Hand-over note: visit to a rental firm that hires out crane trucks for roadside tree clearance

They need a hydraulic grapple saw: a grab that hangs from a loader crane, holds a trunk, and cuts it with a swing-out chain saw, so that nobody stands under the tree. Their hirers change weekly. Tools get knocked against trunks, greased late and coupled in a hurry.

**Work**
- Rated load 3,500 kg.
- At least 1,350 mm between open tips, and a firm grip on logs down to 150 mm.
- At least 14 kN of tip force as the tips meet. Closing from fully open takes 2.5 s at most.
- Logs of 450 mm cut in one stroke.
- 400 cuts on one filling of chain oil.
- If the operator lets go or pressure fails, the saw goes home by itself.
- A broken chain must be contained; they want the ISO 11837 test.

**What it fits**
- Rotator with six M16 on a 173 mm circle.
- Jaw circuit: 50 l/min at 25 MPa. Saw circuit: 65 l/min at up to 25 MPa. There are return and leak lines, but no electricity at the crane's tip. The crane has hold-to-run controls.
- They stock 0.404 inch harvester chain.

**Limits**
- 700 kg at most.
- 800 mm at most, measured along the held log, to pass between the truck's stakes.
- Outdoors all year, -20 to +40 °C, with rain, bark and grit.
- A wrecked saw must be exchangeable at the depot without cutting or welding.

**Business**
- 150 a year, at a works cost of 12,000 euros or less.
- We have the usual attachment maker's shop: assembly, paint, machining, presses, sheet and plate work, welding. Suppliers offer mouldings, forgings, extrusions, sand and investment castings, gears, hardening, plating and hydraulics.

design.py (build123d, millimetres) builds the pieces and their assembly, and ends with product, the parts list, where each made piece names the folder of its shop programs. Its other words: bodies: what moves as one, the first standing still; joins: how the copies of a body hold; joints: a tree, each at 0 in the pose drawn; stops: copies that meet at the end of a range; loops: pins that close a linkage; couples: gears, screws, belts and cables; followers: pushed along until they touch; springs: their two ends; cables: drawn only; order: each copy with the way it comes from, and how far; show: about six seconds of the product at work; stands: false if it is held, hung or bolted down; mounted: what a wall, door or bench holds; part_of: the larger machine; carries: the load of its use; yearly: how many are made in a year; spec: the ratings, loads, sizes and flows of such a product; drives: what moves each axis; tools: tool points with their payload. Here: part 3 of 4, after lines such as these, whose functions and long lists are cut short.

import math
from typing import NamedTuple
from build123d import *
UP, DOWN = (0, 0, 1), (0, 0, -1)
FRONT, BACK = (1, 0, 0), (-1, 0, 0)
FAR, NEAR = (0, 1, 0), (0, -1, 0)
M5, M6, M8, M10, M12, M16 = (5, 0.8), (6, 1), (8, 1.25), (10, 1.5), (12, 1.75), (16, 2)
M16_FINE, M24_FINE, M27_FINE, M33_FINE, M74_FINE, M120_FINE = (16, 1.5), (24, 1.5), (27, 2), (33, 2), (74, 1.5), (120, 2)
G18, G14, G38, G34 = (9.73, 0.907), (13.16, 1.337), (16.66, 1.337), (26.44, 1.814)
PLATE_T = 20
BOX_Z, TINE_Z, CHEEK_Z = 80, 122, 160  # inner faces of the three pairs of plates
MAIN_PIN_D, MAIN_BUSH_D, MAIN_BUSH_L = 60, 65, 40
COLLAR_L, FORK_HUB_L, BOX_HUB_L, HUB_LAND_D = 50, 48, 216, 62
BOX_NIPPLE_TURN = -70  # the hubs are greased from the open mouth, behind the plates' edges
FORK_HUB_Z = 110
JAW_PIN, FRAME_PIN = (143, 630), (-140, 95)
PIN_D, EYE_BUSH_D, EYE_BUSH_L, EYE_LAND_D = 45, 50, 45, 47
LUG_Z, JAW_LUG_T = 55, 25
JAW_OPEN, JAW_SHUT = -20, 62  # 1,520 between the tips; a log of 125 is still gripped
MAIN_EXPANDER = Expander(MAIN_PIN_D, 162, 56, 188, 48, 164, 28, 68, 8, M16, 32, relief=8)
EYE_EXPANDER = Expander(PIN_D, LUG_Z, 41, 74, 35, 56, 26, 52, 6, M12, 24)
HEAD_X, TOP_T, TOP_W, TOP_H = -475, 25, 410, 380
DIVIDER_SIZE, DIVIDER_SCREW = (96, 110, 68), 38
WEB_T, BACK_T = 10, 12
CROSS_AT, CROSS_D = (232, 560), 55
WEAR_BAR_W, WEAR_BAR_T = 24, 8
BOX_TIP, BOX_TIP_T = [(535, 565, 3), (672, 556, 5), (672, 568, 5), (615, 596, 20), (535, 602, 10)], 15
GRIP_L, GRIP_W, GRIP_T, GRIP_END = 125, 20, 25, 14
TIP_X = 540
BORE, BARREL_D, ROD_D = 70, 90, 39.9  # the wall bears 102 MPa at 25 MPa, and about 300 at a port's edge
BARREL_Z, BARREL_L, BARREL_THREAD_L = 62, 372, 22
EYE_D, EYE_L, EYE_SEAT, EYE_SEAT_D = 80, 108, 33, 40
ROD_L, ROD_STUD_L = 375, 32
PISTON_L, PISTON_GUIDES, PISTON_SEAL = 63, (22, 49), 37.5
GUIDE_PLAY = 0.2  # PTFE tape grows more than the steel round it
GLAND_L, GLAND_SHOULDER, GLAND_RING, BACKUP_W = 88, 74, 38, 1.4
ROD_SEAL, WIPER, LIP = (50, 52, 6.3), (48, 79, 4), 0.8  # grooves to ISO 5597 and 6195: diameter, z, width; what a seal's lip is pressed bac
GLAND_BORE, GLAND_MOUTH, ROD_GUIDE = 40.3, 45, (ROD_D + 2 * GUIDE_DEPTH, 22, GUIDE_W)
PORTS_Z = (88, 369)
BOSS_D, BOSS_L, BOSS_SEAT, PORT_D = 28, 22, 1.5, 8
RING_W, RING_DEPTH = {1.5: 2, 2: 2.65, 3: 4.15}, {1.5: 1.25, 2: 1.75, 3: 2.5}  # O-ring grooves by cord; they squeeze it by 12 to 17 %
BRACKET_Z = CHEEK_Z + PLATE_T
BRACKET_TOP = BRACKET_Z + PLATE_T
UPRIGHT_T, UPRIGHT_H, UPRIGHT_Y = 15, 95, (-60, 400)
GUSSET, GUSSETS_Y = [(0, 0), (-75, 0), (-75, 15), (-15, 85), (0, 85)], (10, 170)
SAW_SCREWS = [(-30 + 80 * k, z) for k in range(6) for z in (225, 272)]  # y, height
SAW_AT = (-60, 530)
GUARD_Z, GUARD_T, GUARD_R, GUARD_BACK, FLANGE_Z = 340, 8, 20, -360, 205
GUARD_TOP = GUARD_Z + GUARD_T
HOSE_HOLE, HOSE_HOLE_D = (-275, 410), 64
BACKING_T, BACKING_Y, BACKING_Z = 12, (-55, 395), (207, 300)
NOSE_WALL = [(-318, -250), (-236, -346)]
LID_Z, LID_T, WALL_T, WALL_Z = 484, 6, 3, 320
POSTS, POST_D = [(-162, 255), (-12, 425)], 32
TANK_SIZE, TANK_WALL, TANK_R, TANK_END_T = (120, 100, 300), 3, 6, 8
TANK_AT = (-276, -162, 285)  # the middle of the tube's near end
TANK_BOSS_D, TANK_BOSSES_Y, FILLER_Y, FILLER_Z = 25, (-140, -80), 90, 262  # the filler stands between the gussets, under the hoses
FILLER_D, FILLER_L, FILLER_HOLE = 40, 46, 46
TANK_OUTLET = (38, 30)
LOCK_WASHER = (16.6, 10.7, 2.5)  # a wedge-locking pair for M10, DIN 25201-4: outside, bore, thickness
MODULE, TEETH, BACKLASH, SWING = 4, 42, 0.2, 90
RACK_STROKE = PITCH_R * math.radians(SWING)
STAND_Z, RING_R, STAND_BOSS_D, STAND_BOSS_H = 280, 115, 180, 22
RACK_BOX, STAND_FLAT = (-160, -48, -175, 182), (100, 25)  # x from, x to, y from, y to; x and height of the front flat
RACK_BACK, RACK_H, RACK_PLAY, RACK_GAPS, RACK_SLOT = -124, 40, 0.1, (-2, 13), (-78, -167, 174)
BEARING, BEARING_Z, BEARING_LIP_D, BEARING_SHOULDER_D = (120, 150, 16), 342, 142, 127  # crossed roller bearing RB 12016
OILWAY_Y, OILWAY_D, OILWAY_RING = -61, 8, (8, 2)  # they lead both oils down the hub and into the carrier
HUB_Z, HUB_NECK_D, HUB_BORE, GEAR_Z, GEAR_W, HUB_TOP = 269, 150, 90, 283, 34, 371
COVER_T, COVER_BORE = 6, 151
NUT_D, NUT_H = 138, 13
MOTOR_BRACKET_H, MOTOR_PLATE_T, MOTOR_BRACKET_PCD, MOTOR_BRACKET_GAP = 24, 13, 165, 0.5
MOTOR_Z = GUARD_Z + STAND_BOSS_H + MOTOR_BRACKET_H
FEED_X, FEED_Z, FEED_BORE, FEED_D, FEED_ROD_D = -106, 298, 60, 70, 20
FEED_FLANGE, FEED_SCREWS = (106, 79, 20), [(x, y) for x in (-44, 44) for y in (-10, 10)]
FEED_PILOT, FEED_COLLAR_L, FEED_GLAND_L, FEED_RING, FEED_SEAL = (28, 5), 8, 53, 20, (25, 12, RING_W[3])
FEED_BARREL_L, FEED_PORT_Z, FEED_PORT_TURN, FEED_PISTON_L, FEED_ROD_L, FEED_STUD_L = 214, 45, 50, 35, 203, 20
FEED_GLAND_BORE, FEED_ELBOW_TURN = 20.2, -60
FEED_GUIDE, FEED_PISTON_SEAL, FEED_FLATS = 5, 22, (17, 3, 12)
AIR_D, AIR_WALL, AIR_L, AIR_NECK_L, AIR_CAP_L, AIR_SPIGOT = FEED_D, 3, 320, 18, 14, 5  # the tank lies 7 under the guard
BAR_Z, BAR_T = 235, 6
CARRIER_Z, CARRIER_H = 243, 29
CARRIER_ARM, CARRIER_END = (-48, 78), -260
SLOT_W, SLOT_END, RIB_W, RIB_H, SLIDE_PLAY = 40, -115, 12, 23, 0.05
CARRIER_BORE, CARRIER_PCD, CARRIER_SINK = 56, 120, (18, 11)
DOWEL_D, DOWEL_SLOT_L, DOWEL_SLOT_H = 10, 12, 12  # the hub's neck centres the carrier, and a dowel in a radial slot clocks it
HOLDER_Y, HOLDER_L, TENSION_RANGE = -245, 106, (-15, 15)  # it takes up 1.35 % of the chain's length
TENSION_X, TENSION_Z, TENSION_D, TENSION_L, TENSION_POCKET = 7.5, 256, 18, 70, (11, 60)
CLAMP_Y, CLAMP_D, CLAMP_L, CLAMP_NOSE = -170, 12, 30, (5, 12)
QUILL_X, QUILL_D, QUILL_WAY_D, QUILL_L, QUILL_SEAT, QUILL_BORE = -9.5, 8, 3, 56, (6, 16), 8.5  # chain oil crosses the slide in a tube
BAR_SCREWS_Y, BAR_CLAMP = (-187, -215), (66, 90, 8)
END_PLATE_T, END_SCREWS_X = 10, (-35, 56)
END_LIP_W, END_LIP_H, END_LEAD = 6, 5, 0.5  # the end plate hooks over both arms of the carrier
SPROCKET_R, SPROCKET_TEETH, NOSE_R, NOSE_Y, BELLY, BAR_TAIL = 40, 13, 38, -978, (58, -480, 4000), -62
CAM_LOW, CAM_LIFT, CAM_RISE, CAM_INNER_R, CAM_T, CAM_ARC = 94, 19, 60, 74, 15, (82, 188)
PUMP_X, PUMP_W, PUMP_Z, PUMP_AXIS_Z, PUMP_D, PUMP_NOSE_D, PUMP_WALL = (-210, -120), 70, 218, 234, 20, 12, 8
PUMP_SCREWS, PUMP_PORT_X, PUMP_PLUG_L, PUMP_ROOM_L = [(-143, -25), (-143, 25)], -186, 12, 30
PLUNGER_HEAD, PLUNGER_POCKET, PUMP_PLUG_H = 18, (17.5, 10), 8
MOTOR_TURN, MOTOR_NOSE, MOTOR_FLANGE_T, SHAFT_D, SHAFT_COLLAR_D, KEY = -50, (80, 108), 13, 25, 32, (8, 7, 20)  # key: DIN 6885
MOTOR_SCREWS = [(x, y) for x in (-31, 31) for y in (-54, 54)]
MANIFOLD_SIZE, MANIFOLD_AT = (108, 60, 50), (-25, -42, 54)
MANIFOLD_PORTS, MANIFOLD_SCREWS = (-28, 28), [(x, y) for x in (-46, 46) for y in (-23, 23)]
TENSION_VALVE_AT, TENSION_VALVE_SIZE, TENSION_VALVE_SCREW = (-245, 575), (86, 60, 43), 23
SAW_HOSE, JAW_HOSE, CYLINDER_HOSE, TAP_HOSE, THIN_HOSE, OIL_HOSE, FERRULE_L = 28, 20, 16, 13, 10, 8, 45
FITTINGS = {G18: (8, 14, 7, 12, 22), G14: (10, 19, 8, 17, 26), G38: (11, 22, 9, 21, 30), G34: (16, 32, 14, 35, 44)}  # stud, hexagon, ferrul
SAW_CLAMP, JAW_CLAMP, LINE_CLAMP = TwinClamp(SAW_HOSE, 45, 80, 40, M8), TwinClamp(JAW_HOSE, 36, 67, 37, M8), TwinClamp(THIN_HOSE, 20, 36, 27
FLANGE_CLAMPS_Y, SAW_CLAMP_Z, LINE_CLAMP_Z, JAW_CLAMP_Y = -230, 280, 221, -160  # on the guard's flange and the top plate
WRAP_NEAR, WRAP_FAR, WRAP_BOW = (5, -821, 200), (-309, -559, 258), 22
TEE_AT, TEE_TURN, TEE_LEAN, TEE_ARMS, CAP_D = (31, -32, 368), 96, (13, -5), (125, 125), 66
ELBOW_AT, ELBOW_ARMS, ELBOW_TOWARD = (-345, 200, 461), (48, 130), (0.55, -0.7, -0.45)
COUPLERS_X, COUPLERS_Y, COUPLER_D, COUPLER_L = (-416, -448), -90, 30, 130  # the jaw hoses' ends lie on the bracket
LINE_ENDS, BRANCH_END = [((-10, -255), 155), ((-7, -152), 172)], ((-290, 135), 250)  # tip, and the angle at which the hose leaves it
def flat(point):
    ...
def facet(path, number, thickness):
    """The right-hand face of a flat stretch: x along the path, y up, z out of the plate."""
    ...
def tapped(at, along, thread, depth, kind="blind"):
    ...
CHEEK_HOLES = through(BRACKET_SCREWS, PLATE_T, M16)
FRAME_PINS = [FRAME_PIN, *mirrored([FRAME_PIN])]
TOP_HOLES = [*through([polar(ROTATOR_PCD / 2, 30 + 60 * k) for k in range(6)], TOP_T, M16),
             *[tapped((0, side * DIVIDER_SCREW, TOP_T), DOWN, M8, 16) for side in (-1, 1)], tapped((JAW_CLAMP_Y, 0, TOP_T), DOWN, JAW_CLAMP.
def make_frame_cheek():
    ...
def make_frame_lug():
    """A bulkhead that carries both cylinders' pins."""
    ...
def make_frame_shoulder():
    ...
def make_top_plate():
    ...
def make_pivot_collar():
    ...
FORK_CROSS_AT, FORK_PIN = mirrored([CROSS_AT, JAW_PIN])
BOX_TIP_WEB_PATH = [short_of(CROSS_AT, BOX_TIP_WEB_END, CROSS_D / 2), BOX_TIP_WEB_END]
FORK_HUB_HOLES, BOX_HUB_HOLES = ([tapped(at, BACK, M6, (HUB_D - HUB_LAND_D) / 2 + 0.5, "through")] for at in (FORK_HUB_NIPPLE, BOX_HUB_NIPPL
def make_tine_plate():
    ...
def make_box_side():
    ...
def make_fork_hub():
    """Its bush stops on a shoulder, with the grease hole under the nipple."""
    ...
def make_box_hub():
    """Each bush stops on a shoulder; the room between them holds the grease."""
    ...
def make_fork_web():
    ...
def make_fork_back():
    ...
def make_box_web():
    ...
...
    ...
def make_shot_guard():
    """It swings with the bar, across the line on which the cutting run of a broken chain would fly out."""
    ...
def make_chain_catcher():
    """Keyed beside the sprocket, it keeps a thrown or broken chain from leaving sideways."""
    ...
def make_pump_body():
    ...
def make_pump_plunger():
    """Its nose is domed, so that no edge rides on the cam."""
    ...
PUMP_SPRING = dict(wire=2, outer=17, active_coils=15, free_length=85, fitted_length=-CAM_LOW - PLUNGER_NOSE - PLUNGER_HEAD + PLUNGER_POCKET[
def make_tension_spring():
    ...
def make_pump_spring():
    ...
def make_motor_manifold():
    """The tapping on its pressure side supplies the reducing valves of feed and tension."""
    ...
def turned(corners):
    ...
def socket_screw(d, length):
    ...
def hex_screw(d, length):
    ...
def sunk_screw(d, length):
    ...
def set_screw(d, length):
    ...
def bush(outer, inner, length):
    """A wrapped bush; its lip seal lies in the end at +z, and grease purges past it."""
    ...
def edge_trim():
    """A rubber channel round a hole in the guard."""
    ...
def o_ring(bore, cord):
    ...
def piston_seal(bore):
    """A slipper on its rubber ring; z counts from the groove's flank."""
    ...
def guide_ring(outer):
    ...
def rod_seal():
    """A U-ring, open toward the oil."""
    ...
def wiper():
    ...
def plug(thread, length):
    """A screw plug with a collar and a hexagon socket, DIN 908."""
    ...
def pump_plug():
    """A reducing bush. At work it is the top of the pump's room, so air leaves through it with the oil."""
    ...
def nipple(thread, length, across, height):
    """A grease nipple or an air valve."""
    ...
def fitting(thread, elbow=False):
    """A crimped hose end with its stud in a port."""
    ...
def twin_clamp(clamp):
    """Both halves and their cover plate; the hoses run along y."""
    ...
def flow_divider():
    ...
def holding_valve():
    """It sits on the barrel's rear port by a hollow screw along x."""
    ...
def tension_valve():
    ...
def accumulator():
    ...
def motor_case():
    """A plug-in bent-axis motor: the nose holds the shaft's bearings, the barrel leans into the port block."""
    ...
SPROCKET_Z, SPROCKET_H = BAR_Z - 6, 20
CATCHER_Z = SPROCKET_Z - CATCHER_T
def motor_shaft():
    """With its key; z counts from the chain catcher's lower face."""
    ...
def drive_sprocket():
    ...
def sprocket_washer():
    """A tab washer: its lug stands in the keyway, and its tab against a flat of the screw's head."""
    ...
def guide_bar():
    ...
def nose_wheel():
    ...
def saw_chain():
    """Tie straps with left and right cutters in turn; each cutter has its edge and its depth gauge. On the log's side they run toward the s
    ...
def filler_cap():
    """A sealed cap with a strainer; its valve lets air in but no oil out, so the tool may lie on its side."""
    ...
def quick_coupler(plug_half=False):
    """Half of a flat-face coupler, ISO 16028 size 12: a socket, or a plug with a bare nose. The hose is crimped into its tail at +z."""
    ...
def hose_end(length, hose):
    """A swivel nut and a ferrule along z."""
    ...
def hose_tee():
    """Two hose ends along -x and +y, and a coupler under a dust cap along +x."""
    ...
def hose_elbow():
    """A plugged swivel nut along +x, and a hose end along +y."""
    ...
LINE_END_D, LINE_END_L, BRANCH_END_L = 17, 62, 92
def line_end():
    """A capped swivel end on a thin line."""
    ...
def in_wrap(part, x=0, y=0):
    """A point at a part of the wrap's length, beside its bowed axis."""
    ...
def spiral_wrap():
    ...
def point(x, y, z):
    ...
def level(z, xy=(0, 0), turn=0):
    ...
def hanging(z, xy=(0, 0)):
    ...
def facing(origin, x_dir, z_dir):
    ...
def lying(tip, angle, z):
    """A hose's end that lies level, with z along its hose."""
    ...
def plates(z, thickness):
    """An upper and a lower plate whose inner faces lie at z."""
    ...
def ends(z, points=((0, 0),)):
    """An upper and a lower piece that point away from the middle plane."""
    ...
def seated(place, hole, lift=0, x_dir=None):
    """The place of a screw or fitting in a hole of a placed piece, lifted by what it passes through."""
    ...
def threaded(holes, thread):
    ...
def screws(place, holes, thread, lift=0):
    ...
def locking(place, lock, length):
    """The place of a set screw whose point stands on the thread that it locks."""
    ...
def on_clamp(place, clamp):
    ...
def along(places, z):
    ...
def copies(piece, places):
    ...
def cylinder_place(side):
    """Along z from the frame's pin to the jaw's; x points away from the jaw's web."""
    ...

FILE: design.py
def cylinder_length(angle):
    return (flat(JAW_PIN).rotate(Axis.Z, -angle) - flat(FRAME_PIN)).length


CYLINDERS = [cylinder_place(-1), cylinder_place(1)]  # the fork's, then the box jaw's
PINS = [*FRAME_PINS[::-1], FORK_PIN, JAW_PIN]
RODS = along(CYLINDERS, cylinder_length(0) - EYE_SEAT - ROD_L)
PISTONS, GLANDS = along(RODS, -PISTON_L), along(CYLINDERS, BARREL_Z + BARREL_L - GLAND_SHOULDER)
EYES = [place * Plane((0, 0, z), way, FAR).location for z, way in ((0, UP), (cylinder_length(0), DOWN)) for place in CYLINDERS]
CYLINDER_BOSSES = [place * Plane((BARREL_D / 2 - BOSS_SEAT, 0, z), DOWN, FRONT).location for place in CYLINDERS for z in PORTS_Z]
HOLDING_VALVES = [place * Pos(BARREL_D / 2 - BOSS_SEAT + BOSS_L, 0, PORTS_Z[0]) for place in CYLINDERS]
TOP_PLATE = facing((HEAD_X - TOP_T, 0, 0), FAR, FRONT)
DIVIDER = facing((HEAD_X, 0, 0), DOWN, FRONT)
FORK_HUBS, BOX_HUB = ends(FORK_HUB_Z), level(-BOX_HUB_L / 2, turn=BOX_NIPPLE_TURN)
BOX_TIP_WEB = facet(BOX_TIP_WEB_PATH, 0, WEB_T)[0].offset(-WEB_T).location

STAND, HUB, CARRIER, HOLDER = (level(z, SAW_AT) for z in (STAND_Z, HUB_Z, CARRIER_Z, HOLDER_Z))
BACKING = facing((GUARD_BACK + GUARD_T, 0, BACKING_Z[0]), FAR, FRONT)
TANK = facing(TANK_AT, FRONT, FAR)
TANK_ENDS = along([TANK], -TANK_END_T) + along([TANK], TANK_SIZE[2])
TANK_BOSSES = [facing((TANK_X, y, FILLER_Z), FAR, BACK) for y in TANK_BOSSES_Y]
FILLER = facing((TANK_X, FILLER_Y, FILLER_Z), FAR, BACK)
FEED = facing((SAW_AT[0] + FEED_X, SAW_AT[1] + RACK_BOX[2], FEED_Z), BACK, NEAR)
FEED_ROD = FEED * Pos(0, 0, RACK_BOX[2] - RACK_Y[0])
FEED_PISTON = FEED_ROD * Pos(0, 0, FEED_ROD_L)
FEED_BARREL = FEED * Location((0, 0, FEED_COLLAR_L), FEED_PORT_TURN)
FEED_BOSS = FEED_BARREL * Plane((FEED_D / 2 - BOSS_SEAT, 0, FEED_PORT_Z - FEED_COLLAR_L), DOWN, FRONT).location
AIR_NECK = FEED * Pos(0, 0, FEED_COLLAR_L + FEED_BARREL_L)
AIR_CAP = AIR_NECK * Pos(0, 0, AIR_NECK_L + AIR_L)
TENSIONER, QUILL = (facing((SAW_AT[0] + x, SAW_AT[1] + HOLDER_BACK, TENSION_Z), FRONT, FAR) for x in (TENSION_X, QUILL_X))
CLAMP = facing((SAW_AT[0] - SLOT_W / 2 + CLAMP_L, SAW_AT[1] + CLAMP_Y, TENSION_Z), UP, BACK)
PUMP = level(PUMP_Z, SAW_AT)
PLUNGER = facing((SAW_AT[0] - CAM_LOW - PLUNGER_NOSE - PLUNGER_HEAD, SAW_AT[1], PUMP_AXIS_Z), FAR, FRONT)
PUMP_SPRING_AT = PLUNGER * Pos(0, 0, PLUNGER_POCKET[1] - PUMP_SPRING["fitted_length"])
TENSION_SPRING_AT = TENSIONER * Pos(0, 0, TENSION_L - TENSION_POCKET[1])
BEARING_NUT = level(BEARING_Z + BEARING[2], SAW_AT)
MOTOR_BRACKET, MOTOR = level(MOTOR_Z - MOTOR_BRACKET_H, SAW_AT), level(MOTOR_Z, SAW_AT, MOTOR_TURN)
MANIFOLD = MOTOR * Plane(MANIFOLD_AT, FRONT, NEAR).location
TENSION_VALVE = level(GUARD_TOP, TENSION_VALVE_AT)
SAW_CLAMP_AT, LINE_CLAMP_AT = (facing((GUARD_BACK, FLANGE_CLAMPS_Y, z), UP, BACK) for z in (SAW_CLAMP_Z, LINE_CLAMP_Z))
JAW_CLAMP_AT = facing((HEAD_X, JAW_CLAMP_Y, 0), UP, FRONT)

PRESSURE_PORT, RETURN_PORT = (seated(MANIFOLD, hole, x_dir=FRONT) for hole in threaded(MANIFOLD_HOLES, G34))
G38_ELBOWS = [*along(CYLINDER_BOSSES[1::2], BOSS_L), FEED_BOSS * Location((0, 0, BOSS_L), FEED_ELBOW_TURN)]
G14_ELBOW = seated(MANIFOLD, *threaded(MANIFOLD_HOLES, G14), x_dir=UP)
CARRIER_PLUGS = screws(CARRIER, CARRIER_HOLES, G14)
TENSION_FITTING, OIL_FITTING = screws(STAND, STAND_PORTS, G18)
PUMP_INLET, PUMP_PLUG = seated(PUMP, *threaded(PUMP_HOLES, G18)), seated(PUMP, *threaded(PUMP_HOLES, M24_FINE), x_dir=UP)
PUMP_OUTLET = PUMP_PLUG * Pos(0, 0, PUMP_PLUG_H)
TANK_FITTING = seated(TANK_ENDS[1], *TANK_END_HOLES)
GREASED = [*[(eye, EYE_HOLES) for eye in EYES], *[(hub, FORK_HUB_HOLES) for hub in FORK_HUBS], (BOX_HUB, BOX_HUB_HOLES), (STAND, STAND_NIPPLE)]
PISTON_LOCKS = [*[locking(place, PISTON_LOCK, 16) for place in PISTONS], locking(FEED_PISTON, FEED_PISTON_LOCK, 16)]
WRAP = Plane(point(*WRAP_NEAR), z_dir=Vector(WRAP_FAR) - Vector(WRAP_NEAR), x_dir=Vector(UP).cross(Vector(WRAP_FAR) - Vector(WRAP_NEAR))).location
TEE = level(TEE_AT[2], TEE_AT[:2], TEE_TURN) * Rot(*TEE_LEAN, 0)
ELBOW = facing(ELBOW_AT, Vector(UP).cross(Vector(ELBOW_TOWARD)), Vector(UP).cross(Vector(ELBOW_TOWARD)).cross(Vector(ELBOW_TOWARD)))
COUPLER_PLACES = [lying((x, COUPLERS_Y), -90, BRACKET_TOP + COUPLER_D / 2) for x in COUPLERS_X]
LINE_END_PLACES = [lying(tip, angle, GUARD_TOP + LINE_END_D / 2) for tip, angle in LINE_ENDS]
BRANCH_END_AT = lying(*BRANCH_END, GUARD_TOP + JAW_HOSE / 2 + 4)

if __name__ == "__main__":
    assembly = Compound(children=[
        *copies(make_frame_cheek(), plates(CHEEK_Z, PLATE_T)),  # Frame cheek
        *copies(make_frame_lug(), plates(LUG_Z, PLATE_T)),  # Frame lug
        *copies(make_frame_shoulder(), ends(0)),  # Frame shoulder
        TOP_PLATE * make_top_plate(),  # Top plate-1
        *copies(make_pivot_collar(), ends(CHEEK_Z)),  # Pivot collar
        DIVIDER * flow_divider(),  # Flow divider-1
        *copies(socket_screw(8, 80), screws(TOP_PLATE, TOP_HOLES[:-1], M8, DIVIDER_SIZE[2])),  # Divider screw
        JAW_CLAMP_AT * twin_clamp(JAW_CLAMP),  # Jaw hose clamp-1

        *copies(make_tine_plate(), plates(TINE_Z, PLATE_T)),  # Tine plate
        *copies(make_fork_hub(), FORK_HUBS),  # Fork hub
        level(0) * make_fork_web(),  # Fork web-1
        level(0) * make_fork_back(),  # Fork back-1
        level(0, FORK_CROSS_AT) * make_fork_cross_bar(),  # Fork cross bar-1
        level(TINE_Z + PLATE_T) * make_upper_strip(),  # Upper strip-1
        level(-TINE_Z - PLATE_T) * make_lower_strip(),  # Lower strip-1
        level(TINE_Z, (TIP_X, 0)) * make_upper_tine_tip(),  # Upper tine tip-1
        level(-TINE_Z, (TIP_X, 0)) * make_lower_tine_tip(),  # Lower tine tip-1
        *copies(make_jaw_lug(), [hanging(LUG_Z + JAW_LUG_T), hanging(-LUG_Z), *plates(LUG_Z, JAW_LUG_T)]),  # Jaw lug
        *copies(make_wear_bar(), [hanging(TINE_Z + PLATE_T + WEAR_BAR_T), hanging(-TINE_Z - PLATE_T), *plates(BOX_Z + PLATE_T, WEAR_BAR_T)]),  # Wear bar

        *copies(make_box_side(), plates(BOX_Z, PLATE_T)),  # Box side
        BOX_HUB * make_box_hub(),  # Box hub-1
        level(0) * make_box_web(),  # Box web-1
        level(0) * make_box_back(),  # Box back-1
        level(0) * make_box_outer_web(),  # Box outer web-1
        level(0) * BOX_TIP_WEB * make_box_tip_web(),  # Box tip web-1
        level(0, CROSS_AT) * make_box_cross_bar(),  # Box cross bar-1
        *copies(make_box_tip(), plates(BOX_Z - BOX_TIP_T, BOX_TIP_T)),  # Box tip
        *copies(make_grip_block(), plates(BOX_Z - GRIP_T, GRIP_T)),  # Grip block

        level(0) * make_main_pin(),  # Main pin-1
        *copies(make_main_sleeve(), ends(MAIN_EXPANDER.sleeve_z)),  # Main sleeve
        *copies(make_main_washer(), ends(MAIN_EXPANDER.sleeve_z + MAIN_EXPANDER.sleeve_l)),  # Main washer
        *copies(hex_screw(16, 40), ends(MAIN_EXPANDER.sleeve_z + MAIN_EXPANDER.sleeve_l + MAIN_EXPANDER.washer_t)),  # Main pin screw
        *copies(bush(MAIN_BUSH_D, MAIN_PIN_D, MAIN_BUSH_L), along(FORK_HUBS, FORK_HUB_L - MAIN_BUSH_L) + ends(BOX_HUB_L / 2 - MAIN_BUSH_L)),  # Main bush
        *copies(make_thrust_shim(), ends(BOX_HUB_L / 2 + 0.25) + ends(FORK_HUB_Z + FORK_HUB_L + 0.25)),  # Thrust shim

        *copies(make_cylinder_pin(), [level(0, xy) for xy in PINS]),  # Cylinder pin
        *copies(make_pin_sleeve(), ends(EYE_EXPANDER.sleeve_z, PINS)),  # Pin sleeve
        *copies(make_pin_washer(), ends(EYE_EXPANDER.sleeve_z + EYE_EXPANDER.sleeve_l, PINS)),  # Pin washer
        *copies(hex_screw(12, 35), ends(EYE_EXPANDER.sleeve_z + EYE_EXPANDER.sleeve_l + EYE_EXPANDER.washer_t, PINS)),  # Pin screw

        *copies(make_cylinder_eye(), EYES),  # Cylinder eye
        *copies(bush(EYE_BUSH_D, PIN_D, EYE_BUSH_L), ends(EYE_L / 2 - EYE_BUSH_L, PINS)),  # Eye bush
        *copies(nipple(M6, 6, 7, 12), [seated(place, holes[-1]) for place, holes in GREASED]),  # Grease nipple
        *copies(make_cylinder_cap(), along(CYLINDERS, EYE_SEAT)),  # Cylinder cap
        *copies(make_cylinder_barrel(), along(CYLINDERS, BARREL_Z)),  # Cylinder barrel
        *copies(make_port_boss(), [*CYLINDER_BOSSES, FEED_BOSS]),  # Port boss
        *copies(make_cylinder_rod(), RODS),  # Cylinder rod
        *copies(make_cylinder_piston(), PISTONS),  # Cylinder piston
        *copies(set_screw(6, 16), PISTON_LOCKS),  # Piston set screw
        *copies(make_cylinder_gland(), GLANDS),  # Cylinder gland
        *copies(guide_ring(ROD_GUIDE[0]), along(GLANDS, ROD_GUIDE[1] + 0.15)),  # Rod guide ring
        *copies(piston_seal(BORE), along(PISTONS, PISTON_SEAL)),  # Piston seal
        *copies(guide_ring(BORE - GUIDE_PLAY), [place * Pos(0, 0, z + 0.15) for place in PISTONS for z in PISTON_GUIDES]),  # Guide ring
        *copies(rod_seal(), along(GLANDS, ROD_SEAL[1])),  # Rod seal
        *copies(wiper(), along(GLANDS, WIPER[1])),  # Wiper
        *copies(o_ring(65, 3), along(GLANDS, GLAND_RING + RING_W[3] / 2)),  # Gland ring
        *copies(ring(BORE, BORE - 2 * RING_DEPTH[3], BACKUP_W), along(GLANDS, GLAND_RING + RING_W[3])),  # Backup ring
        *copies(holding_valve(), HOLDING_VALVES),  # Holding valve
        *copies(fitting(G38, elbow=True), G38_ELBOWS),  # Elbow G38

        level(BRACKET_Z) * make_bracket_base(),  # Bracket base-1
        facing((GUARD_BACK - UPRIGHT_T, 0, BRACKET_TOP), FAR, FRONT) * make_bracket_upright(),  # Bracket upright-1
        *copies(make_bracket_gusset(), [facing((GUARD_BACK - UPRIGHT_T, y + UPRIGHT_T / 2, BRACKET_TOP), FRONT, NEAR) for y in GUSSETS_Y]),  # Bracket gusset
        facing((SAW_AT[0] + RACK_BOX[0] - UPRIGHT_T, 0, BRACKET_TOP), FAR, FRONT) * make_bracket_stay(),  # Bracket stay-1
        *copies(hex_screw(16, 40), screws(level(CHEEK_Z), CHEEK_HOLES, M16, PLATE_T)),  # Bracket screw
        *copies(hex_screw(12, 35), screws(STAND, STAND_BACK_HOLES, M12, UPRIGHT_T)),  # Stay screw

        level(GUARD_Z) * make_guard(),  # Guard-1
        level(GUARD_Z, HOSE_HOLE) * edge_trim(),  # Edge trim-1
        BACKING * make_backing_plate(),  # Backing plate-1
        facing((*NOSE_WALL[1], GUARD_Z), flat(NOSE_WALL[0]) - flat(NOSE_WALL[1]), (flat(NOSE_WALL[0]) - flat(NOSE_WALL[1])).cross(Vector(UP))) * make_nose_wall(),  # Nose wall-1
        *copies(make_housing_post(), [level(GUARD_TOP, xy) for xy in POSTS]),  # Housing post
        *copies(socket_screw(12, 35), [facing((GUARD_BACK - UPRIGHT_T, y, z), FAR, BACK) for y, z in SAW_SCREWS]),  # Saw screw
        level(LID_Z) * make_housing_lid(),  # Housing lid-1
        level(WALL_Z) * make_housing_wall(),  # Housing wall-1
        *copies(ring(50, 17, 3), [level(LID_Z + LID_T, xy) for xy in POSTS]),  # Lid washer
        *copies(hex_screw(16, 40), [level(LID_Z + LID_T + 3, xy) for xy in POSTS]),  # Lid screw
        SAW_CLAMP_AT * twin_clamp(SAW_CLAMP),  # Saw hose clamp-1
        LINE_CLAMP_AT * twin_clamp(LINE_CLAMP),  # Line clamp-1
        *copies(socket_screw(8, 55), [on_clamp(JAW_CLAMP_AT, JAW_CLAMP), on_clamp(SAW_CLAMP_AT, SAW_CLAMP)]),  # Hose clamp screw
        on_clamp(LINE_CLAMP_AT, LINE_CLAMP) * socket_screw(6, 40),  # Line clamp screw-1

        TANK * make_tank_tube(),  # Tank tube-1
        *copies(make_tank_end(), TANK_ENDS),  # Tank end
        *copies(make_tank_boss(), TANK_BOSSES),  # Tank boss
        FILLER * make_filler_neck(),  # Filler neck-1
        FILLER * Pos(0, 0, FILLER_L) * filler_cap(),  # Filler cap-1
        TANK_ENDS[0] * Location((*TANK_OUTLET, 0), (180, 0, 0)) * plug(G18, 7),  # Drain plug-1
        *copies(fitting(G18), [TANK_FITTING]),  # Tank fitting
        *copies(ring(*LOCK_WASHER), along(TANK_BOSSES, TANK_BOSS_L + GUARD_T)),  # Tank lock washer
        *copies(socket_screw(10, 25), along(TANK_BOSSES, TANK_BOSS_L + GUARD_T + LOCK_WASHER[2])),  # Tank screw

        STAND * make_saw_stand(),  # Saw stand-1
        STAND * Pos(0, 0, -COVER_T) * make_stand_cover(),  # Stand cover-1
        *copies(sunk_screw(6, 16), screws(STAND, STAND_HOLES, M6, COVER_T)[len(BRACKET_BOLTS):]),  # Cover screw
        *copies(socket_screw(10, 25), screws(STAND, STAND_HOLES, M10, GUARD_T)),  # Stand screw
        TENSION_FITTING * fitting(G18),  # Tension fitting-1
        OIL_FITTING * fitting(G18),  # Oil fitting-1
        level(BEARING_Z, SAW_AT) * ring(BEARING[1], BEARING[1] - 15, BEARING[2]),  # Bearing outer ring-1
        level(BEARING_Z, SAW_AT) * ring(BEARING[1] - 15.2, BEARING[0], BEARING[2]),  # Bearing inner ring-1
        HUB * make_swing_hub(),  # Swing hub-1
        HUB * Pos(0, 0, HUB_RING + RING_W[3] / 2) * o_ring(146, 3),  # Hub ring-1
        *copies(o_ring(138.5, 2), [level(z + RING_W[2] / 2, SAW_AT) for z in SWIVEL_RINGS]),  # Swivel ring
        *copies(o_ring(*OILWAY_RING), [HUB * Pos(x, y, 0.75) for x, y in OILWAYS]),  # Oilway ring
        BEARING_NUT * make_bearing_nut(),  # Bearing nut-1
        locking(BEARING_NUT, NUT_LOCK, 8) * set_screw(5, 8),  # Nut set screw-1
        MOTOR_BRACKET * make_motor_bracket(),  # Motor bracket-1
        *copies(socket_screw(6, 35), [MOTOR_BRACKET * Pos(x, y, MOTOR_BRACKET_H) for x, y in BRACKET_BOLTS]),  # Motor bracket screw
        STAND * Pos(0, 0, RACK_PLAY) * make_feed_rack(),  # Feed rack-1
        FEED_ROD * make_feed_rod(),  # Feed rod-1
        FEED_PISTON * make_feed_piston(),  # Feed piston-1
        FEED_PISTON * Pos(0, 0, FEED_PISTON_SEAL) * piston_seal(FEED_BORE),  # Feed piston seal-1
        FEED_PISTON * Pos(0, 0, FEED_GUIDE + 0.15) * guide_ring(FEED_BORE - GUIDE_PLAY),  # Feed guide ring-1
        FEED * make_feed_gland(),  # Feed gland-1
        FEED * Pos(0, 0, FEED_SEAL[1] + RING_W[3] / 2) * o_ring(19, 3),  # Feed rod seal-1
        FEED * Pos(0, 0, FEED_RING + RING_W[3] / 2) * o_ring(55, 3),  # Feed gland ring-1
        FEED * make_feed_flange(),  # Feed flange-1
        FEED_BARREL * make_feed_barrel(),  # Feed barrel-1
        AIR_NECK * make_air_tank_neck(),  # Air tank neck-1
        AIR_NECK * Pos(0, 0, AIR_NECK_L) * make_air_tank_tube(),  # Air tank tube-1
        AIR_CAP * make_air_tank_cap(),  # Air tank cap-1
        AIR_CAP * Pos(0, 0, AIR_CAP_L) * nipple(G14, 10, 17, 30),  # Air valve-1
        *copies(socket_screw(8, 35), [FEED * Pos(x, y, FEED_FLANGE[2]) for x, y in FEED_SCREWS]),  # Feed screw

        CARRIER * make_bar_carrier(),  # Bar carrier-1
        *copies(socket_screw(10, 30), screws(HUB, HUB_HOLES, M10, HUB_Z - CARRIER_Z - CARRIER_SINK[1])),  # Carrier screw
        HUB * Pos(*CARRIER_DOWEL, -11) * turned([(0, 0), (DOWEL_D, 0, 1), (DOWEL_D, 24, 1), (0, 24)]),  # Carrier dowel-1
        CARRIER * Plane((0, CARRIER_END + END_LIP_H, 0), FRONT, NEAR).location * make_end_plate(),  # End plate-1
        *copies(socket_screw(8, 20), screws(CARRIER, CARRIER_HOLES, M8, END_PLATE_T)[-len(END_SCREWS_X):]),  # End plate screw
        *copies(plug(G14, 9), CARRIER_PLUGS),  # Grease plug
        CARRIER * Pos(0, 0, -CAM_T) * make_pump_cam(),  # Pump cam-1
        CARRIER * Pos(0, 0, -CAM_T) * make_shot_guard(),  # Shot guard-1
        *copies(socket_screw(8, 30), screws(CARRIER, CARRIER_HOLES, M8, CAM_T)[:-len(END_SCREWS_X)]),  # Cam screw
        HOLDER * make_bar_holder(),  # Bar holder-1
        TENSIONER * make_tension_piston(),  # Tension piston-1
        TENSIONER * Pos(0, 0, TENSION_RING + RING_W[2] / 2) * o_ring(14.5, 2),  # Tension ring-1
        TENSIONER * Pos(0, 0, NIPPLE_RING + RING_W[2] / 2) * o_ring(6.5, 2),  # Stud ring-1
        TENSION_SPRING_AT * make_tension_spring(),  # Tension spring-1
        CLAMP * make_clamp_piston(),  # Clamp piston-1
        CLAMP * Pos(0, 0, CLAMP_RING + RING_W[2] / 2) * o_ring(8.5, 2),  # Clamp ring-1
        QUILL * make_oil_quill(),  # Oil quill-1
        QUILL * Pos(0, 0, QUILL_RING + RING_W[1.5] / 2) * o_ring(6, 1.5),  # Quill ring-1
        level(BAR_Z, SAW_AT) * guide_bar(),  # Guide bar-1
        level(BAR_Z, SAW_AT) * Pos(0, NOSE_Y) * nose_wheel(),  # Nose wheel-1
        level(BAR_Z, SAW_AT) * saw_chain(),  # Saw chain-1
        HOLDER * Pos(0, 0, -BAR_T - BAR_CLAMP[2]) * make_bar_clamp(),  # Bar clamp-1
        *copies(hex_screw(12, 35), [hanging(HOLDER_Z - BAR_T - BAR_CLAMP[2], xy) for xy in on_saw([(0, y) for y in BAR_SCREWS_Y])]),  # Bar screw

        PUMP * make_pump_body(),  # Pump body-1
        PLUNGER * make_pump_plunger(),  # Pump plunger-1
        PLUNGER * Pos(0, 0, PLUNGER_RING + RING_W[2] / 2) * o_ring(16.5, 2),  # Plunger ring-1
        PUMP_SPRING_AT * make_pump_spring(),  # Pump spring-1
        PUMP_PLUG * pump_plug(),  # Pump plug-1
        PUMP_OUTLET * fitting(G18, elbow=True),  # Outlet check valve-1
        PUMP_INLET * fitting(G18),  # Inlet check valve-1
        *copies(socket_screw(8, 80), [hanging(PUMP_Z, xy) for xy in on_saw(PUMP_SCREWS)]),  # Pump screw

        MOTOR * motor_case(),  # Motor case-1
        level(CATCHER_Z, SAW_AT) * motor_shaft(),  # Motor shaft-1
        *copies(socket_screw(10, 25), [MOTOR * Pos(x, y, MOTOR_FLANGE_T) for x, y in MOTOR_SCREWS]),  # Motor screw
        level(SPROCKET_Z, SAW_AT) * drive_sprocket(),  # Drive sprocket-1
        level(CATCHER_Z, SAW_AT) * make_chain_catcher(),  # Chain catcher-1
        hanging(CATCHER_Z, SAW_AT) * sprocket_washer(),  # Sprocket washer-1
        hanging(CATCHER_Z - 3, SAW_AT) * hex_screw(8, 20),  # Sprocket screw-1
        MANIFOLD * make_motor_manifold(),  # Motor manifold-1
        *copies(o_ring(*MANIFOLD_RING), [MANIFOLD * Pos(x, 0, 0.75) for x in MANIFOLD_PORTS]),  # Manifold ring
        *copies(socket_screw(8, 65), [MANIFOLD * Pos(x, y, MANIFOLD_SIZE[2]) for x, y in MANIFOLD_SCREWS]),  # Manifold screw
        RETURN_PORT * fitting(G34),  # Return fitting-1
        PRESSURE_PORT * fitting(G34),  # Pressure fitting-1
        G14_ELBOW * fitting(G14, elbow=True),  # Elbow G14-1
        TENSION_VALVE * tension_valve(),  # Tension valve-1
        *copies(socket_screw(6, 50), [level(GUARD_TOP + TENSION_VALVE_SIZE[2], xy) for xy in VALVE_SCREWS]),  # Valve screw
        TENSION_VALVE * Pos(0, 0, TENSION_VALVE_SIZE[2]) * accumulator(),  # Accumulator-1

        WRAP * spiral_wrap(),  # Spiral wrap-1
        TEE * hose_tee(),  # Hose tee-1
        ELBOW * hose_elbow(),  # Hose elbow-1
        *copies(line_end(), LINE_END_PLACES),  # Line end
        BRANCH_END_AT * hose_end(BRANCH_END_L, JAW_HOSE),  # Branch end-1
        COUPLER_PLACES[0] * quick_coupler(),  # Socket coupler-1
        COUPLER_PLACES[1] * quick_coupler(plug_half=True),  # Plug coupler-1
    ])


# ---------------------------------------------------------------- the product

S355, WEAR, CRMO, C45 = "structural steel S355", "wear steel 450 HB", "alloy steel 42CrMo4", "steel C45"
YELLOW, OCHRE, GREY, SLATE, ZINC, BLACK, BRIGHT = "#e6da45 paint", "#94781f paint", "#625f5c paint", "#666874 paint", "zinc steel", "blackened steel", "steel"


def each(name, *numbers):
    return [f"{name}-{number}" for number in numbers]


def first(name, count):
    return each(name, *range(1, count + 1))


def thread_at(thread, start, end, male=True):
    start, end = ((0, 0, v) if isinstance(v, (int, float)) else v for v in (start, end))
    return {"male": male, "d": thread[0], "pitch": thread[1], "from": list(start), "to": list(end)}


def thread_of(hole):
    return thread_at((hole.d, hole.pitch), hole.at, Vector(hole.at) + Vector(hole.along) * hole.depth, male=False)


def made(material, finish, *names):
    return {name: {"folder": name.lower().replace(" ", "_"), "material": material, "finish": finish} for name in names}


def unit(name, grams, *threads, finish=ZINC, material="steel"):
    return {"bought": name, "grams": grams, "finish": finish, "material": material, **({"threads": list(threads)} if threads else {})}


def seal(name, grams):
    return unit(name, grams, finish="#2f5fa8 plastic", material="TPU")


def hose_fitting(name, grams, thread):
    return unit(name, grams, thread_at(thread, 0, -FITTINGS[thread][0]))


PIECES = {
    **made(S355, OCHRE, "Frame cheek", "Frame lug", "Frame shoulder", "Top plate"),
    **made(S355, GREY, "Pivot collar", "Tine plate", "Fork hub", "Fork web", "Fork back", "Fork cross bar", "Jaw lug", "Box side", "Box hub", "Box web", "Box back",
           "Box outer web", "Box tip web", "Box cross bar", "Grip block", "Cylinder eye", "Cylinder cap", "Cylinder barrel", "Port boss", "Feed flange", "Feed barrel", "Air tank neck",
           "Air tank tube", "Air tank cap", "Bracket base", "Bracket upright", "Bracket gusset", "Bracket stay", "Tank tube", "Tank end", "Tank boss", "Filler neck"),
    **made(WEAR, GREY, "Upper strip", "Lower strip", "Wear bar", "Box tip"),
    **made("cast steel", GREY, "Upper tine tip", "Lower tine tip"),
    **made(S355, SLATE, "Guard", "Backing plate", "Nose wall", "Housing post"),
    **made("mild steel S235", YELLOW, "Housing lid", "Housing wall"),
    **made(CRMO, BRIGHT, "Main pin", "Cylinder pin", "Pump cam", "Pump plunger"),
    **made(CRMO, BLACK, "Swing hub", "Feed rack"),
    **made(C45, ZINC, "Main sleeve", "Pin sleeve", "Cylinder gland", "Feed gland", "Motor manifold", "Pump body"),
    **made(S355, ZINC, "Main washer", "Pin washer", "Stand cover", "End plate", "Bar clamp", "Chain catcher"),
    **made(S355, BLACK, "Oil quill"),
    **made(C45, BLACK, "Cylinder piston", "Feed piston", "Bearing nut", "Motor bracket", "Bar holder", "Tension piston", "Clamp piston"),
    **made(C45, "#7d766a paint", "Saw stand"), **made(CRMO, "#7d766a paint", "Bar carrier"), **made(S355, "#7d766a paint", "Shot guard"),
    **made(S355, "chrome", "Cylinder rod", "Feed rod"),
    **made("phosphor bronze", "phosphor bronze", "Thrust shim"),
    **made("spring steel", BRIGHT, "Tension spring", "Pump spring"),
    **{name: {"bought": standard} for name, standard in {
        "Divider screw": "ISO4762 M8x80", "Main pin screw": "ISO4017 M16x40", "Pin screw": "ISO4017 M12x35", "Bracket screw": "ISO4017 M16x40", "Saw screw": "ISO4762 M12x35",
        "Lid screw": "ISO4017 M16x40", "Tank screw": "ISO4762 M10x25", "Cover screw": "ISO10642 M6x16", "Stand screw": "ISO4762 M10x25", "Motor bracket screw": "ISO4762 M6x35",
        "Feed screw": "ISO4762 M8x35", "Carrier screw": "ISO4762 M10x30", "Carrier dowel": "ISO2338 10x24", "End plate screw": "ISO4762 M8x20", "Cam screw": "ISO4762 M8x30",
        "Bar screw": "ISO4017 M12x35", "Pump screw": "ISO4762 M8x80", "Motor screw": "ISO4762 M10x25", "Sprocket screw": "ISO4017 M8x20", "Manifold screw": "ISO4762 M8x65",
        "Stay screw": "ISO4017 M12x35", "Hose clamp screw": "ISO4762 M8x55", "Line clamp screw": "ISO4762 M6x40",
        "Valve screw": "ISO4762 M6x50", "Piston set screw": "ISO4026 M6x16", "Nut set screw": "ISO4026 M5x8"}.items()},
    **{name: {"bought": standard, "material": "NBR"} for name, standard in {
        "Gland ring": "ORING 65x3", "Hub ring": "ORING 146x3", "Feed gland ring": "ORING 55x3", "Feed rod seal": "ORING 19x3", "Tension ring": "ORING 14.5x2",
        "Stud ring": "ORING 6.5x2", "Clamp ring": "ORING 8.5x2", "Plunger ring": "ORING 16.5x2", "Manifold ring": "ORING 18x2", "Swivel ring": "ORING 138.5x2",
        "Oilway ring": "ORING 8x2", "Quill ring": "ORING 6x1.5"}.items()},
    "Main bush": unit("wrapped bronze bush with grease pockets and a lip seal 60 x 65 x 40", 170, finish="phosphor bronze", material="phosphor bronze"),
    "Eye bush": unit("wrapped bronze bush with grease pockets and a lip seal 45 x 50 x 45", 145, finish="phosphor bronze", material="phosphor bronze"),
    "Grease nipple": unit("grease nipple DIN 71412 A M6", 3, thread_at(M6, 0, -6)),
    "Piston seal": seal("piston seal for groove 70 x 59 x 4.2", 5), "Rod seal": seal("rod seal for groove 40 x 50 x 6.3", 4), "Wiper": seal("wiper for groove 40 x 48 x 4", 2),
    "Feed piston seal": seal("piston seal for groove 60 x 49 x 4.2", 4), "Backup ring": unit("back-up ring 65 x 70 x 1.4, 90 Shore A", 1, finish="black rubber", material="rubber NBR"),
    "Guide ring": unit("guide tape 9.7 x 2.5 for bore 70", 10, finish="#6b4a2b plastic", material="PTFE"),
    "Rod guide ring": unit("guide tape 9.7 x 2.5 for rod 40", 6, finish="#6b4a2b plastic", material="PTFE"),
    "Edge trim": unit("rubber edge trim for plate 8, 200 long", 12, finish="black rubber", material="rubber"),
    "Feed guide ring": unit("guide tape 9.7 x 2.5 for bore 60", 9, finish="#6b4a2b plastic", material="PTFE"),
    "Flow divider": unit("flow divider and combiner valve 50 l/min 25 MPa, with hose ends", 3900),
    "Holding valve": unit("double load-holding valve G3/8 25 MPa on a hollow screw, with hose ends", 1600, thread_at(G38, (0, 0, 0), (-11, 0, 0))),
    "Tension valve": unit("valve block with two adjustable reducing and relieving valves, 6.5 MPa with a throttle and 3 MPa with a check valve and release screw, "
                          "test points and drain check valve, with hose ends", 1450,
                          thread_at(G38, TENSION_VALVE_SIZE[2], TENSION_VALVE_SIZE[2] - 14, male=False)),
    "Accumulator": unit("diaphragm accumulator 0.16 l G3/8", 800, thread_at(G38, 0, -11), finish="black paint"),
    "Elbow G38": hose_fitting("adjustable hose elbow G3/8", 130, G38), "Elbow G14": hose_fitting("adjustable hose elbow G1/4", 70, G14),
    **dict.fromkeys(("Oil fitting", "Tank fitting", "Tension fitting"), hose_fitting("hose end G1/8", 25, G18)),
    "Inlet check valve": hose_fitting("hose end G1/8 with check valve, free toward the stud", 28, G18),
    "Outlet check valve": hose_fitting("adjustable hose elbow G1/8 with check valve, free toward the hose", 40, G18),
    **dict.fromkeys(("Pressure fitting", "Return fitting"), hose_fitting("hose end G3/4", 300, G34)),
    **{name: unit(f"twin hose clamp DIN 3015-3 group {size} for 2 x {clamp.hose}, with cover plate", grams, finish="black plastic", material="PP")
       for name, clamp, size, grams in (("Saw hose clamp", SAW_CLAMP, "4D", 100), ("Jaw hose clamp", JAW_CLAMP, "3D", 85), ("Line clamp", LINE_CLAMP, "1D", 40))},
    "Drain plug": unit("screw plug DIN 908 G1/8", 6, thread_at(G18, 0, -7)), "Grease plug": unit("screw plug DIN 908 G1/4", 13, thread_at(G14, 0, -9)),
    "Pump plug": unit("reducing bush M24 x 1.5 to G1/8", 80, thread_at(M24_FINE, 0, -PUMP_PLUG_L), thread_at(G18, PUMP_PLUG_H, PUMP_PLUG_H - 10, male=False)),
    "Air valve": unit("air filling valve G1/4", 35, thread_at(G14, 0, -10), finish="brass", material="brass"),
    "Filler cap": unit("sealed filler cap M33 x 2 with vacuum valve and strainer", 110, thread_at(M33_FINE, 0, -14), material="aluminium"),
    "Lid washer": unit("large washer ISO 7093 M16", 41), "Sprocket washer": unit("shaft end tab washer 8.4 x 32 x 3", 17),
    "Tank lock washer": unit("wedge-locking washer pair M10, 10.7 x 16.6 x 2.5", 2),
    **{name: unit("sealed crossed roller bearing RB 12016 120 x 150 x 16", grams, finish=BRIGHT) for name, grams in (("Bearing outer ring", 380), ("Bearing inner ring", 340))},
    "Motor case": unit("bent-axis hydraulic saw motor 10 cm3 35 MPa", 7000, *[thread_of(tapped((MANIFOLD_AT[0] + u, MANIFOLD_AT[1], MANIFOLD_AT[2] + v), FAR, M8, 18)) for u, v in MANIFOLD_SCREWS], finish="black paint"),
    "Motor shaft": unit("bent-axis hydraulic saw motor 10 cm3 35 MPa", 500, thread_at(M8, 1, 21, male=False), finish=BRIGHT),
    "Drive sprocket": unit("harvester sprocket 0.404 inch, 13 teeth, bore 25 with keyway", 420, finish=BLACK),
    "Guide bar": unit("harvester guide bar 0.404 inch, 900 long, with nose wheel", 4100, finish="#5f5e48 paint"),
    "Nose wheel": unit("harvester guide bar 0.404 inch, 900 long, with nose wheel", 40, finish=BRIGHT),
    "Saw chain": unit("harvester saw chain 0.404 inch, 108 drive links", 850, finish=BRIGHT),
    "Spiral wrap": unit("spiral hose wrap 75", 310, finish="#e2bd55 plastic", material="HDPE"),
    # The ends differ in kind or size, so no line fits another's port; only the two thin lines are alike, and both go to the tank
    "Hose tee": unit("hose tee 3/4 inch with a 1/2 inch branch and a capped quick coupler", 1700), "Hose elbow": unit("hose elbow 3/4 inch with a plugged swivel nut", 650),
    "Socket coupler": unit("flat-face quick coupler ISO 16028 size 12, socket half, with hose end", 430),
    "Plug coupler": unit("flat-face quick coupler ISO 16028 size 12, plug half, with hose end", 380),
    "Line end": unit("capped swivel hose end 1/4 inch", 55), "Branch end": unit("capped swivel hose end 1/2 inch", 190),
}
for name, threads in {
        "Cylinder rod": [thread_at(M27_FINE, -4, -ROD_STUD_L)], "Cylinder piston": [thread_of(*PISTON_HOLES)],
        "Cylinder gland": [thread_at(M74_FINE, *GLAND_THREAD)], "Cylinder barrel": [thread_at(M74_FINE, BARREL_L - BARREL_THREAD_L, BARREL_L, male=False)],
        "Swing hub": [thread_at(M120_FINE, HUB_SEAT[1] + 4, HUB_TOP - HUB_Z)], "Bearing nut": [thread_at(M120_FINE, 0, NUT_H, male=False)],
        "Feed rod": [thread_at(M16_FINE, -3, -FEED_STUD_L), thread_at(M16_FINE, FEED_ROD_L + 3, FEED_ROD_L + FEED_STUD_L)],
        "Feed rack": [thread_of(*RACK_HOLES)], "Feed piston": [thread_of(*FEED_PISTON_HOLES)]}.items():
    PIECES[name]["threads"] = threads


def welds(piece, *others):
    """MAG fillet welds."""
    return [[piece, other, "weld"] for other in others]


def pin_set(number):
    return [f"Cylinder pin-{number}", *[name for kind in ("Pin sleeve", "Pin washer", "Pin screw") for name in each(kind, 2 * number - 1, 2 * number)]]


def eye_set(number):
    return [f"Cylinder eye-{number}", f"Grease nipple-{number}", *each("Eye bush", 2 * number - 1, 2 * number)]

def barrel_set(n):
    return [*eye_set(n), *each("Port boss", 2 * n - 1, 2 * n),
            *[f"{name}-{n}" for name in ("Cylinder cap", "Cylinder barrel", "Cylinder gland", "Rod guide ring", "Rod seal", "Wiper", "Gland ring", "Backup ring", "Holding valve", "Elbow G38")]]


def rod_set(n):
    return [*eye_set(n + 2), *each("Guide ring", 2 * n - 1, 2 * n), *[f"{name}-{n}" for name in ("Cylinder rod", "Cylinder piston", "Piston set screw", "Piston seal")]]


def one(*names):
    return [f"{name}-1" for name in names]


BODIES = {
    "frame": ["Frame cheek-1"],
    "fork": [*first("Tine plate", 2), *first("Fork hub", 2), *first("Jaw lug", 2), *first("Wear bar", 2), *first("Main bush", 2), *each("Grease nipple", 5, 6), *pin_set(3),
             *one("Fork web", "Fork back", "Fork cross bar", "Upper strip", "Lower strip", "Upper tine tip", "Lower tine tip")],
    "box jaw": [*first("Box side", 2), *first("Box tip", 2), *first("Grip block", 2), *each("Jaw lug", 3, 4), *each("Wear bar", 3, 4), *each("Main bush", 3, 4), "Grease nipple-7",
                *pin_set(4), *one("Box hub", "Box web", "Box back", "Box outer web", "Box tip web", "Box cross bar")],
    "fork barrel": barrel_set(1), "fork rod": rod_set(1), "box barrel": barrel_set(2), "box rod": rod_set(2),
    "swing arm": [*first("Swivel ring", 3), *first("Oilway ring", 2), *first("Carrier screw", 6), *first("End plate screw", 2), *first("Grease plug", 2), *first("Cam screw", 4),
                  *one("Swing hub", "Bearing inner ring", "Hub ring", "Bearing nut", "Nut set screw", "Bar carrier", "Carrier dowel", "End plate", "Pump cam", "Shot guard", "Tension spring")],
    "rack": [*one("Feed rack", "Feed rod", "Feed piston", "Feed piston seal", "Feed guide ring"), "Piston set screw-3"],
    "bar": [*first("Bar screw", 2),
            *one("Bar holder", "Tension piston", "Tension ring", "Stud ring", "Clamp piston", "Clamp ring", "Oil quill", "Quill ring", "Guide bar", "Saw chain", "Bar clamp")],
    "sprocket": one("Motor shaft", "Drive sprocket", "Chain catcher", "Sprocket washer", "Sprocket screw"),
    "nose wheel": one("Nose wheel"),
    "plunger": one("Pump plunger", "Plunger ring"),
    "wrap": one("Spiral wrap"), "hose tee": one("Hose tee"), "hose elbow": one("Hose elbow"),
}

JOINS = [
    *[join for n in (1, 2) for join in (
        *welds(f"Frame cheek-{n}", "Top plate-1", f"Pivot collar-{n}", *first("Frame shoulder", 2)), *welds(f"Frame lug-{n}", "Top plate-1", *first("Frame shoulder", 2)),
        *welds(f"Tine plate-{n}", f"Fork hub-{n}", f"Wear bar-{n}", *one("Fork web", "Fork back", "Fork cross bar")), *welds(f"Jaw lug-{n}", *one("Fork back", "Fork cross bar")),
        *welds(f"Box side-{n}", f"Wear bar-{n + 2}", f"Box tip-{n}", f"Grip block-{n}", *one("Box hub", "Box web", "Box back", "Box outer web", "Box tip web", "Box cross bar")),
        *welds(f"Jaw lug-{n + 2}", f"Box side-{n}", "Box cross bar-1"),
        *welds(f"Cylinder cap-{n}", f"Cylinder eye-{n}", f"Cylinder barrel-{n}"), *welds(f"Cylinder barrel-{n}", *each("Port boss", 2 * n - 1, 2 * n)),
        *welds(f"Cylinder rod-{n}", f"Cylinder eye-{n + 2}"),
        [f"Main bush-{n}", f"Fork hub-{n}", "press"], [f"Main bush-{n + 2}", "Box hub-1", "press"], [f"Main sleeve-{n}", f"Pivot collar-{n}", "press"])],
    *welds("Tine plate-1", *one("Upper strip", "Upper tine tip")), *welds("Tine plate-2", *one("Lower strip", "Lower tine tip")),
    *welds("Upper strip-1", "Upper tine tip-1"), *welds("Lower strip-1", "Lower tine tip-1"),
    *welds("Fork web-1", "Fork cross bar-1"), *welds("Box web-1", *one("Box hub", "Box cross bar")), *welds("Box tip web-1", "Box cross bar-1"),
    *[[f"Eye bush-{n}", f"Cylinder eye-{(n + 1) // 2}", "press"] for n in range(1, 9)],
    *[[f"Pin sleeve-{n}", lug, "press"] for n, lug in enumerate(2 * first("Frame lug", 2) + first("Jaw lug", 4), 1)],
    *welds("Bracket base-1", *one("Bracket upright", "Bracket stay"), *first("Bracket gusset", 2)), *welds("Bracket upright-1", *first("Bracket gusset", 2)),
    *welds("Guard-1", *one("Backing plate", "Nose wall"), *first("Housing post", 2)), *welds("Housing lid-1", "Housing wall-1"),
    *welds("Tank tube-1", *first("Tank end", 2), *first("Tank boss", 2), "Filler neck-1"),
    *welds("Feed barrel-1", "Port boss-5", *one("Feed flange", "Air tank neck")), *welds("Air tank tube-1", *one("Air tank neck", "Air tank cap")),
    ["Carrier dowel-1", "Swing hub-1", "press"], ["Bearing inner ring-1", "Swing hub-1", "press"], ["Oil quill-1", "Bar holder-1", "press"],
    # The free ends of the supply hoses lie there while the tool is stored; at work they are coupled to the crane
    *[[name, "Guard-1", "rests"] for name in (*first("Line end", 2), "Branch end-1")], *[[name, "Bracket base-1", "rests"] for name in one("Socket coupler", "Plug coupler")],
]


def hinge(name, on, moves, at, axis, *limits):
    return {"name": name, "type": "hinge", "on": on, "moves": moves, "at": point(*at, 0), "axis": axis, **({"range": limits} if limits else {})}


def slide(name, on, moves, place, axis, *limits):
    return {"name": name, "type": "slide", "on": on, "moves": moves, "at": place.position, "axis": axis, "range": limits}


def way(place, x=0, y=0, z=1):
    """A direction of a placed piece."""
    return (place * Pos(x, y, z)).position - place.position


STROKE = [round(cylinder_length(angle) - cylinder_length(0), 1) for angle in (JAW_OPEN, JAW_SHUT)]
JOINTS = [
    hinge("fork", "frame", "fork", (0, 0), UP, JAW_OPEN, JAW_SHUT), hinge("box jaw", "frame", "box jaw", (0, 0), DOWN, JAW_OPEN, JAW_SHUT),
    hinge("fork cylinder", "frame", "fork barrel", PINS[0], UP), hinge("box cylinder", "frame", "box barrel", PINS[1], DOWN),
    slide("fork stroke", "fork barrel", "fork rod", RODS[0], way(RODS[0]), *STROKE), slide("box stroke", "box barrel", "box rod", RODS[1], way(RODS[1]), *STROKE),
    hinge("bar swing", "frame", "swing arm", SAW_AT, UP, 0, SWING), slide("feed stroke", "frame", "rack", FEED, NEAR, 0, RACK_STROKE),
    slide("tension", "swing arm", "bar", TENSIONER, NEAR, *TENSION_RANGE),
    hinge("chain drive", "frame", "sprocket", SAW_AT, UP), hinge("nose wheel", "bar", "nose wheel", *on_saw([(0, NOSE_Y)]), UP),
    slide("pump stroke", "frame", "plunger", PLUNGER, BACK, 0, CAM_LIFT + 0.5),
    *[{"name": f"{body} on its hoses", "type": "hinge", "on": "frame", "moves": body, "at": (place * Pos(at)).position, "axis": way(place, *axis), "slack": True}
      for body, place, at, axis in (("wrap", WRAP, in_wrap(0.5, 18, 10), UP), ("hose tee", TEE, (-TEE_ARMS[0], 0, 0), BACK), ("hose elbow", ELBOW, (0, ELBOW_ARMS[1], 0), FAR))],
]


def put(names, source, travel):
    return {"put": [names] if isinstance(names, str) else names, "from": tuple(source), "travel": travel}


def start(name):
    return {"put": [name]}


def group(name, *steps):
    return {"group": name, "steps": list(steps)}


def wound(name):
    return {"put": [name], "in_place": "wound"}


def both(kind, number, travel):
    """An upper copy from above, and the next one from below."""
    return [put(f"{kind}-{number}", UP, travel), put(f"{kind}-{number + 1}", DOWN, travel)]


def pinned(n):
    return [put(f"Cylinder pin-{n}", UP, 270), *[step for kind in ("Pin sleeve", "Pin washer", "Pin screw") for step in both(kind, 2 * n - 1, 140)]]


def cylinder_steps(n):
    out, side = way(CYLINDERS[n - 1]), way(CYLINDERS[n - 1], 1, 0, 0)
    return [group(f"gland {n}", start(f"Cylinder gland-{n}"), wound(f"Rod guide ring-{n}"), put(f"Rod seal-{n}", out, 40), put(f"Wiper-{n}", out, 15),
                  put(f"Backup ring-{n}", -out, 50), put(f"Gland ring-{n}", -out, 50)),
            group(f"piston {n}", start(f"Cylinder piston-{n}"), put(f"Piston seal-{n}", out, 30)),
            group(f"rod {n}", start(f"Cylinder rod-{n}"), put(f"Cylinder eye-{n + 2}", out, 20), *both("Eye bush", 2 * n + 3, 50), put(f"Grease nipple-{n + 2}", out, 15),
                  put(f"@gland {n}", -out, 290), put(f"@piston {n}", -out, 45), put(f"Piston set screw-{n}", way(PISTON_LOCKS[n - 1]), 25),
                  *map(wound, each("Guide ring", 2 * n - 1, 2 * n))),
            group(f"cylinder {n}", start(f"Cylinder barrel-{n}"), put(each("Port boss", 2 * n - 1, 2 * n), side, 10), put(f"Cylinder cap-{n}", -out, 25), put(f"Cylinder eye-{n}", -out, 20),
                  *both("Eye bush", 2 * n - 1, 50), put(f"Grease nipple-{n}", -out, 15), put(f"@rod {n}", out, 300), put([f"Holding valve-{n}", f"Elbow G38-{n}"], side, 20))]


# Each weldment is line-bored and painted before its bushes, seals and bought parts go in.
ORDER = [
    *cylinder_steps(1), *cylinder_steps(2),
    group("fork", start("Fork cross bar-1"), put("Fork back-1", BACK, 30), *both("Jaw lug", 1, 80), put("Fork web-1", FAR, 30), *both("Tine plate", 1, 30), *both("Fork hub", 1, 50),
          *both("Wear bar", 1, 20), put("Upper strip-1", UP, 20), put("Lower strip-1", DOWN, 20), put(one("Upper tine tip", "Lower tine tip"), FRONT, 20),
          *both("Main bush", 1, 55), put(each("Grease nipple", 5, 6), FRONT, 20), put("@cylinder 1", -way(CYLINDERS[0]), 700), *pinned(3)),
    group("box jaw", start("Box side-2"), put("Box hub-1", UP, 40), put("Box cross bar-1", UP, 20), put("Jaw lug-4", UP, 170), put("Box web-1", UP, 170), put("Box back-1", UP, 40),
          put(one("Box outer web", "Box tip web"), UP, 170), put("Jaw lug-3", UP, 30), put("Box side-1", UP, 40), put(first("Box tip", 2), NEAR, 60), put(first("Grip block", 2), FRONT, 80),
          *both("Wear bar", 3, 20), *both("Main bush", 3, 45), put("Grease nipple-7", way(BOX_HUB, 1, 0, 0), 30), put("@cylinder 2", -way(CYLINDERS[1]), 700), *pinned(4)),
    group("bracket", start("Bracket base-1"), put(one("Bracket upright", "Bracket stay"), UP, 20), put(first("Bracket gusset", 2), UP, 100)),
    group("oil tank", start("Tank tube-1"), put("Tank end-1", NEAR, 10), put("Tank end-2", FAR, 10), put([*first("Tank boss", 2), "Filler neck-1"], BACK, 10),
          put("Drain plug-1", NEAR, 15), put("Tank fitting-1", FAR, 15)),
    group("housing", start("Housing lid-1"), put("Housing wall-1", DOWN, 10)),
    group("feed barrel", start("Feed barrel-1"), put("Feed flange-1", FAR, 20), put("Port boss-5", way(FEED_BOSS), 10), put("Air tank neck-1", NEAR, 10), put("Air tank tube-1", NEAR, 10),
          put("Air tank cap-1", NEAR, 10), put("Air valve-1", NEAR, 15), put("Elbow G38-3", way(FEED_BOSS), 15)),
    group("feed gland", start("Feed gland-1"), put("Feed rod seal-1", FAR, 30), put("Feed gland ring-1", NEAR, 40)),
    group("feed piston", start("Feed piston-1"), put("Feed piston seal-1", NEAR, 20)),
    group("hub", start("Swing hub-1"), put("Hub ring-1", DOWN, 15), *[put(name, UP, 60) for name in first("Swivel ring", 3)], put([*first("Oilway ring", 2), "Carrier dowel-1"], DOWN, 20)),
    group("clamp", start("Clamp piston-1"), put("Clamp ring-1", BACK, 20)),
    group("tensioner", start("Tension piston-1"), put("Stud ring-1", NEAR, 10), put("Tension ring-1", FAR, 20), put("Tension spring-1", FAR, 65)),
    group("holder", start("Bar holder-1"), put("@clamp", BACK, 45), put("Oil quill-1", FAR, 15), put("Quill ring-1", FAR, 10), put("@tensioner", FAR, 100)),
    group("carrier", start("Bar carrier-1"), put("@holder", NEAR, 215), put("End plate-1", NEAR, 10), put(first("End plate screw", 2), NEAR, 25), put(first("Grease plug", 2), FRONT, 15),
          put(one("Pump cam", "Shot guard"), DOWN, 10), put(first("Cam screw", 4), DOWN, 35)),
    group("plunger", start("Pump plunger-1"), put("Plunger ring-1", FRONT, 45)),
    group("pump", start("Pump body-1"), put("@plunger", BACK, 110), put("Pump spring-1", BACK, 70), put("Pump plug-1", BACK, 20),
          put("Inlet check valve-1", NEAR, 15), put("Outlet check valve-1", BACK, 15)),
